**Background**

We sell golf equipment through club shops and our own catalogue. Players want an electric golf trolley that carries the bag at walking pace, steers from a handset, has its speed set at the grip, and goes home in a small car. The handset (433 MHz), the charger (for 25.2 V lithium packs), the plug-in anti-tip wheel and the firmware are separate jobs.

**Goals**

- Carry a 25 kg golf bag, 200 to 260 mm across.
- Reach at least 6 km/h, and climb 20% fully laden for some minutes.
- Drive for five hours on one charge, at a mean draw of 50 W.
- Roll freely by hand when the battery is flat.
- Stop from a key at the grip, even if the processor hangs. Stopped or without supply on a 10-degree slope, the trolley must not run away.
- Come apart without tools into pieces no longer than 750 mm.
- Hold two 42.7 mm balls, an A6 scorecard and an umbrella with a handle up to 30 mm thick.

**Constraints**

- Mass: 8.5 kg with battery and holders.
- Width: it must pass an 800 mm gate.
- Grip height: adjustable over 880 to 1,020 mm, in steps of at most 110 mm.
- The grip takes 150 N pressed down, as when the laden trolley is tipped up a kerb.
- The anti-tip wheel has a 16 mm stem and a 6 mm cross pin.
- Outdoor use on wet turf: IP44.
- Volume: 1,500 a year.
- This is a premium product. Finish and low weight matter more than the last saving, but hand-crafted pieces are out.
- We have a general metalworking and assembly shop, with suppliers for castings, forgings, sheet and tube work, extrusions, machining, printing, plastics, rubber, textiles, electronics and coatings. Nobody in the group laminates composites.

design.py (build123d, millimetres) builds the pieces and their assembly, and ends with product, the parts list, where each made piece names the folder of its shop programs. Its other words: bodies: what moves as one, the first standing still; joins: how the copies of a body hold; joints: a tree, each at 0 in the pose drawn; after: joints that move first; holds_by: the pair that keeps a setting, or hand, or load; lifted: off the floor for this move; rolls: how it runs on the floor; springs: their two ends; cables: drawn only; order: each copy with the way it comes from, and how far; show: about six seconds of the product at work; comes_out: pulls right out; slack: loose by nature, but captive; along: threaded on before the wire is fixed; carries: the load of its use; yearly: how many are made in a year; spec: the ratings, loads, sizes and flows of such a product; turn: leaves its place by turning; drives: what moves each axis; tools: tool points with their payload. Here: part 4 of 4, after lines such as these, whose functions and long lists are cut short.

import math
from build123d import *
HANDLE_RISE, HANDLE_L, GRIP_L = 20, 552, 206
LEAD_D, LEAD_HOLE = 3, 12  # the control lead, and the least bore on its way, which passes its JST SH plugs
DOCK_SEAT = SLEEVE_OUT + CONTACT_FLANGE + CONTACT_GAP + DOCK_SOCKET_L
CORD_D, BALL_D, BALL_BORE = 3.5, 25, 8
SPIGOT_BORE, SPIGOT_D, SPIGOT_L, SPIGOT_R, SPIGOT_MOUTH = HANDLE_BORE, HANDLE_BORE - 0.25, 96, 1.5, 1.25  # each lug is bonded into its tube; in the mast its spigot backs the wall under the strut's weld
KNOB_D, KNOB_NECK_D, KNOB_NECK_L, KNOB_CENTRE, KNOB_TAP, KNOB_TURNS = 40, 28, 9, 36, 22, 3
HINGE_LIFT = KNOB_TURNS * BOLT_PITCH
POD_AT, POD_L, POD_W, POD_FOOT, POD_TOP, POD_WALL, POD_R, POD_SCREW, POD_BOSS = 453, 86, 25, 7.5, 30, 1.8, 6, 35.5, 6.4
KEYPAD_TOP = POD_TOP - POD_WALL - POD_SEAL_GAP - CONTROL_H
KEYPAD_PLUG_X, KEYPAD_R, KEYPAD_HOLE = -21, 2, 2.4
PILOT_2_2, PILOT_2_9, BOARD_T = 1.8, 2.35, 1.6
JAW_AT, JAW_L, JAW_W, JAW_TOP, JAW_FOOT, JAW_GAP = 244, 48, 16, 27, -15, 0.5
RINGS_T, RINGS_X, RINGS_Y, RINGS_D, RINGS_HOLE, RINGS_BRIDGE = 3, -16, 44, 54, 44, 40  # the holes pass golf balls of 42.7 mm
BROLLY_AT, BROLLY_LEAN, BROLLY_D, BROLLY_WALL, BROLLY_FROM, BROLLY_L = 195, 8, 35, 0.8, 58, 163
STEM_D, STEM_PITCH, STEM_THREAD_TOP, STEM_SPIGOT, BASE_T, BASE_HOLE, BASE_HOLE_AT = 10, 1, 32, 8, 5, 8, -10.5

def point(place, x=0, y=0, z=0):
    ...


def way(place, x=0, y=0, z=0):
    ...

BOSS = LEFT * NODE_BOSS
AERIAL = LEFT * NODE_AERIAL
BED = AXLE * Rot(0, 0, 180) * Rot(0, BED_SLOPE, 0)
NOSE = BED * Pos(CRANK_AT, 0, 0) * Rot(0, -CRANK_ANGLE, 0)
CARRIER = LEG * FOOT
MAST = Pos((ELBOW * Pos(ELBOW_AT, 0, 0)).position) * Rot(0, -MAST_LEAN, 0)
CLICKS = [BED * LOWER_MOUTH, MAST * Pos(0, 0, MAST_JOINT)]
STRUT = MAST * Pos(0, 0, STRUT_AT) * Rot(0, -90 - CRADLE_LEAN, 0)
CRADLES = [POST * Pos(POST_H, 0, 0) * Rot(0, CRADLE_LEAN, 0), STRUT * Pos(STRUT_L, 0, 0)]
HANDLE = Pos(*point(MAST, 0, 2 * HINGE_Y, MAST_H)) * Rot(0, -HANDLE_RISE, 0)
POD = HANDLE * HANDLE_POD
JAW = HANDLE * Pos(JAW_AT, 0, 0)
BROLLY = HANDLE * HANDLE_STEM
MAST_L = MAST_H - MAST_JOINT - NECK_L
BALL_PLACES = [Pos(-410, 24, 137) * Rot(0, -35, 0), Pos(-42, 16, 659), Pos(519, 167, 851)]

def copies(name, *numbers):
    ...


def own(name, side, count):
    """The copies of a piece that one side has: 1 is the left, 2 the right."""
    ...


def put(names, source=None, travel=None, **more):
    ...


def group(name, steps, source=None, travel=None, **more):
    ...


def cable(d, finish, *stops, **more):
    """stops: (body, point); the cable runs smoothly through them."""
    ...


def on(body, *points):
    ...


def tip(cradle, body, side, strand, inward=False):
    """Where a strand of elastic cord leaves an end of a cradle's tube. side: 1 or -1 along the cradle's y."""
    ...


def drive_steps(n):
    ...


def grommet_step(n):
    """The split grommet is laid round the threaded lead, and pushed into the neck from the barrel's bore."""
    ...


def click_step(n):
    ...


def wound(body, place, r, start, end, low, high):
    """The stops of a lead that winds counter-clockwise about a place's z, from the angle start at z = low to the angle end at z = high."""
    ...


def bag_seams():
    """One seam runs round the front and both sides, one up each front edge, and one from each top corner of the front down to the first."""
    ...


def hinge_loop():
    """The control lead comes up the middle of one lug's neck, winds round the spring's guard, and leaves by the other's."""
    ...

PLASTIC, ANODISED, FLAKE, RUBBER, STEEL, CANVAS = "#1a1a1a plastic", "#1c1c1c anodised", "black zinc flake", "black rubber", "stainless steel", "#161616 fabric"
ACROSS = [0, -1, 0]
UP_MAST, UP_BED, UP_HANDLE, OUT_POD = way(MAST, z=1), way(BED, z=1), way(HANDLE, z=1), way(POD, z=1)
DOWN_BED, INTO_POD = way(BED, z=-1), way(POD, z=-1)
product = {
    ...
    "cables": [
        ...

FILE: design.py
        # The lead winds up the mast: with that spare, its socket is plugged on outside the mouth.
        cable(LEAD_D, "grey plastic", ("mast", point(CLICKS[1], z=DOCK_SEAT), UP_MAST), *wound("mast", CLICKS[1], 7.5, 0, 1800, DOCK_SEAT + 35, MAST_L - SPIGOT_L - 40), *hinge_loop(),
              *[("handle", point(POD, x, 0, -3), way(POD, 1)) for x in (-POD_SCREW - 30, KEYPAD_PLUG_X - 12)],
              *[("handle", point(POD, KEYPAD_PLUG_X, 0, z), OUT_POD) for z in (9, KEYPAD_TOP - BOARD_T)], cores=6),
        # Elastic cords, doubled through each cradle and ending in a ball; their runs inside the cradles aren't drawn
        cable(CORD_D, RUBBER, *tip(CRADLES[0], "lower tube", -1, -1), *on("lower tube", (-478, 124, 252), (-456, 70, 253), (-455, 20, 236), (-458, -30, 229), (-466, -80, 238), (-487, -124, 249)), *tip(CRADLES[0], "lower tube", 1, -1, True)),
        cable(CORD_D, RUBBER, *tip(CRADLES[0], "lower tube", -1, 1), *on("lower tube", (-498, 126, 222), (-493, 95, 203), (-486, 55, 189), (-484, 10, 179), (-460, -26, 172), (-428, -16, 168)), ("cord ball 1", point(BALL_PLACES[0]), way(BALL_PLACES[0], z=-1))),
        cable(CORD_D, RUBBER, *tip(CRADLES[0], "lower tube", 1, 1), *on("lower tube", (-510, -112, 233), (-516, -70, 217), (-505, -25, 193), (-475, 6, 178), (-440, 22, 166)), ("cord ball 1", point(BALL_PLACES[0]), way(BALL_PLACES[0], z=-1))),
        cable(CORD_D, RUBBER, *tip(CRADLES[1], "mast", 1, -1), *on("mast", (-126, 134, 798), (-131, 130, 771), (-119, 105, 723), (-90, 75, 692), (-64, 45, 680), (-44, 15, 693), (-42, -12, 729), (-52, -18, 765), (-72, -32, 790), (-102, -72, 812), (-118, -116, 827)), *tip(CRADLES[1], "mast", -1, 1, True)),
        cable(CORD_D, RUBBER, *tip(CRADLES[1], "mast", 1, 1), *on("mast", (-105, 118, 824), (-82, 85, 813), (-65, 40, 799), (-52, 16, 784), (-43, 14, 758), (-44, 15, 714)), ("cord ball 2", point(BALL_PLACES[1], CORD_D / 2), [0, 0, -1])),
        cable(CORD_D, RUBBER, *tip(CRADLES[1], "mast", -1, -1), *on("mast", (-124, -106, 815), (-104, -62, 794), (-84, -24, 770), (-72, -5, 745), (-64, 8, 702)), ("cord ball 2", point(BALL_PLACES[1], -CORD_D / 2), [0, 0, -1])),

        *[cable(CORD_D, RUBBER, *[("handle", point(BROLLY, BASE_HOLE_AT, k * CORD_D / 2, BROLLY_FROM + z), way(BROLLY, z=-1)) for z in (BASE_T + 2, -2)],
                *on("handle", point(BROLLY, -20, k * 5, 28), point(BROLLY, -20, k * 3 - 4, -2), point(BROLLY, -22, k * 4, -52)), ("cord ball 3", point(BALL_PLACES[2], 0, k * CORD_D / 2), [0, 0, -1])) for k in (-1, 1)],
        *bag_seams(),
        # elastic slings under the ball rings
        *[cable(CORD_D, RUBBER, ("handle", point(JAW, RINGS_X, k * (RINGS_Y + RINGS_HOLE / 2 + 2), JAW_TOP), way(JAW, z=-1)), *on("handle", point(JAW, RINGS_X, k * (RINGS_Y + 14), JAW_TOP - 17), point(JAW, RINGS_X, k * (RINGS_Y - 6), JAW_TOP - 21)),
                ("handle", point(JAW, RINGS_X, k * (RINGS_Y - RINGS_HOLE / 2 - 2), JAW_TOP), UP_HANDLE)) for k in (-1, 1)],
    ],
    "order": [
        put("Centre node-1"), put("Axle tube-1", ACROSS, 20), put("Axle tube-2", [0, 1, 0], 20), put("Trim ring-1", way(BED, 1), 20), put("Elbow buffer-1", way(CLICKS[1], 1), 20),
        *[step for n in (1, 2) for step in group(f"sleeve {n}", [put(f"Joint sleeve-{n}"), put([f"Spring plunger-{n}", f"Plunger button-{n}"], way(CLICKS[n - 1], 1), 25)], way(CLICKS[n - 1], z=1), 55)],
        *drive_steps(2), put("Battery socket-1", way(BOSS, z=1), 20), put("Aerial socket-1", way(AERIAL, z=1), 15), put("Aerial-1", way(AERIAL, z=1), 15),
        put("Plug O-ring-1", UP_MAST, 20), put("Mast plug-1", UP_MAST, 20), put("Plug screw-1", [0, 1, 0], 10), *drive_steps(1),
        *group("front", [
            put("Lower tube-1"), put("Cradle post-1", UP_BED, 20), put("Cradle-1", UP_BED, 20), put("Front leg-1", ACROSS, 20), put("Tube cap-1", way(NOSE, 1), 20),
            put("Cradle sleeve-1", along="Cradle-1"), put("Cradle sleeve-2", along="Cradle-1"), put("Cord ball-1", [0, 1, 0], 30),
            put("Axle carrier-1", way(CARRIER, z=-1), 40), *[put(f"Tracking {name}-{n}", way(CARRIER, y=3 - 2 * n), 15) for n in (1, 2) for name in ("washer", "screw")],
            *group("front wheel", [
                put("Front wheel-1"), put("Front tyre-1", ACROSS, 30), put(["Front bearing outer ring-1", "Front bearing inner ring-1"], [0, 1, 0], 15), put("Front spacer-1", ACROSS, 30),
                put(["Front bearing outer ring-2", "Front bearing inner ring-2"], ACROSS, 15), put("Axle shim-1", [0, 1, 0], 10), put("Front axle bolt-1", [0, 1, 0], 80), put("Front spacer-2", ACROSS, 50),
            ], [0, 1, 0], 90),
            put("Axle washer-1", ACROSS, 20), put("Dome nut-1", ACROSS, 20),
            put(copies("Tray clamp", 1, 2), UP_BED, 20), *group("tray", [put("Battery tray-1"), put(own("Tray stud", 1, 4), UP_BED, 50)], UP_BED, 50),
            put(copies("Tray clamp", 3, 4), DOWN_BED, 30), put(own("Tray nut", 1, 4), DOWN_BED, 15),
        ], **click_step(1)),
        *group("upper", [
            put("Mast-1"), put("Cradle strut-1", way(MAST, -1), 20), put("Cradle-2", way(STRUT, 1), 20), put("Hinge lug-1", UP_MAST, SPIGOT_L + 10),
            put("Cradle sleeve-3", along="Cradle-2"), put("Cradle sleeve-4", along="Cradle-2"), put("Cord ball-2", [0, 1, 0], 30),
            put("Mast socket-1", way(MAST, z=-1), 80), put("Socket screw-1", [0, 1, 0], 12), grommet_step(1),
            put("Hinge bolt-1", [0, 1, 0], 100), put("Hinge spring-1", ACROSS, 85), put("Spring guard-1", ACROSS, 85),
            *group("handle", [
                put("Handle-1"), put("Hinge lug-2", way(HANDLE, -1), SPIGOT_L + 10), put("Grip plug-1", [0, 1, 0], 30), grommet_step(2), put("Pod gasket-1", OUT_POD, 15),
                *group("controls", [
                    put("Handle board-1"), put(["Potentiometer-1", "Potentiometer shaft-1"], OUT_POD, 15), put(["Power and stop switch-1", "Distance switch-1", "Battery lamp-1"], OUT_POD, 15),
                    *group("pod", [put("Control pod-1"), put("Pod seal-1", INTO_POD, 25)], OUT_POD, 40), put(copies("Handle board screw", 1, 2), INTO_POD, 15),
                    put("Stop cap-1", OUT_POD, 10), put("Speed knob-1", OUT_POD, 20), put("Speed knob screw-1", way(POD, y=1), 15),
                ], OUT_POD, 25),
                put(copies("Pod screw", 1, 2), OUT_POD, 30), put("Umbrella eye-1", [0, 1, 0], 40),
            ], ACROSS, 60),
            put("Knob washer-1", ACROSS, 30), put("Hinge knob-1", ACROSS, 30),
        ], **click_step(2)),
        put("Holder jaw-1", [0, 1, 0], 30), put("Holder jaw-2", ACROSS, 30), put("Holder screw-1", [0, 1, 0], 35), put("Holder screw-2", ACROSS, 35),
        put("Ball rings-1", UP_HANDLE, 20), put("Holder riser-1", UP_HANDLE, 20), put(copies("Riser screw", 1, 2), UP_HANDLE, 25),
        *group("card", [put("Scorecard plate-1"), put("Plate buffer-1", way(HANDLE, z=-1), 20)], UP_HANDLE, 30),
        put("Scorecard cover-1", UP_HANDLE, 20), put("Cover bar-1", UP_HANDLE, 20), put(copies("Cover screw", 1, 2), UP_HANDLE, 30),
        *group("umbrella", [put("Umbrella base-1"), put("Umbrella stem-1", way(BROLLY, z=-1), 15), put("Umbrella tube-1", way(BROLLY, z=1), 15)], way(BROLLY, z=1), 30), put("Cord ball-3", [0, 0, -1], 30),
        *group("bag", [put("Bag body-1"), put("Bag front-1", way(BED, 1), 25), put("Bag back-1", way(BED, -1), 15), put("Battery-1", UP_BED, 120), put("Bag lid-1", UP_BED, 40)], UP_BED, 40),
        put(copies("Bag strap", 1, 2), in_place="tied"), put(copies("Strap buckle", 1, 2), UP_BED, 15), put("Battery plug-1", way(BOSS, z=1), 20),
    ],
    "show": [
        {"move": {"speed knob": -150}, "seconds": 0.5},
        {"move": {"roll": 700}, "seconds": 2},
        {"move": {"roll": 0, "speed knob": 0}, "seconds": 1.5},
        {"move": {"hinge knob": 360 * KNOB_TURNS, "handle.slide": HINGE_LIFT}, "seconds": 0.6},
        {"move": {"handle.turn": -100}, "seconds": 1},
        {"move": {"handle.turn": 0}, "seconds": 1},
        {"move": {"hinge knob": 0, "handle.slide": 0}, "seconds": 0.5},
    ],
    # The golf bag, 25 kg, lies in both cradles.
    "tools": [{"on": "Cradle-1", "at": point(CRADLES[0]), "payload_kg": 15}, {"on": "Cradle-2", "at": point(CRADLES[1]), "payload_kg": 10}],
    "carries": [{"on": ["Cradle-1"], "newtons": 150}, {"on": ["Cradle-2"], "newtons": 100}],
    "spec": {"grams": 3930 + 1850 + 2500 + 1600, "size": [None, 738, 1176], "volts": 25.2, "watts": 50, "run_hours": 5, "ip": 44, "use": "outdoor",
             "loads": [{"on": "Handle-1", "newtons": 150, "way": [0, 0, -1], "at": point(HANDLE, HANDLE_L, GRIP_L / 2)}]},  # a hand tips the laden trolley up a kerb
}
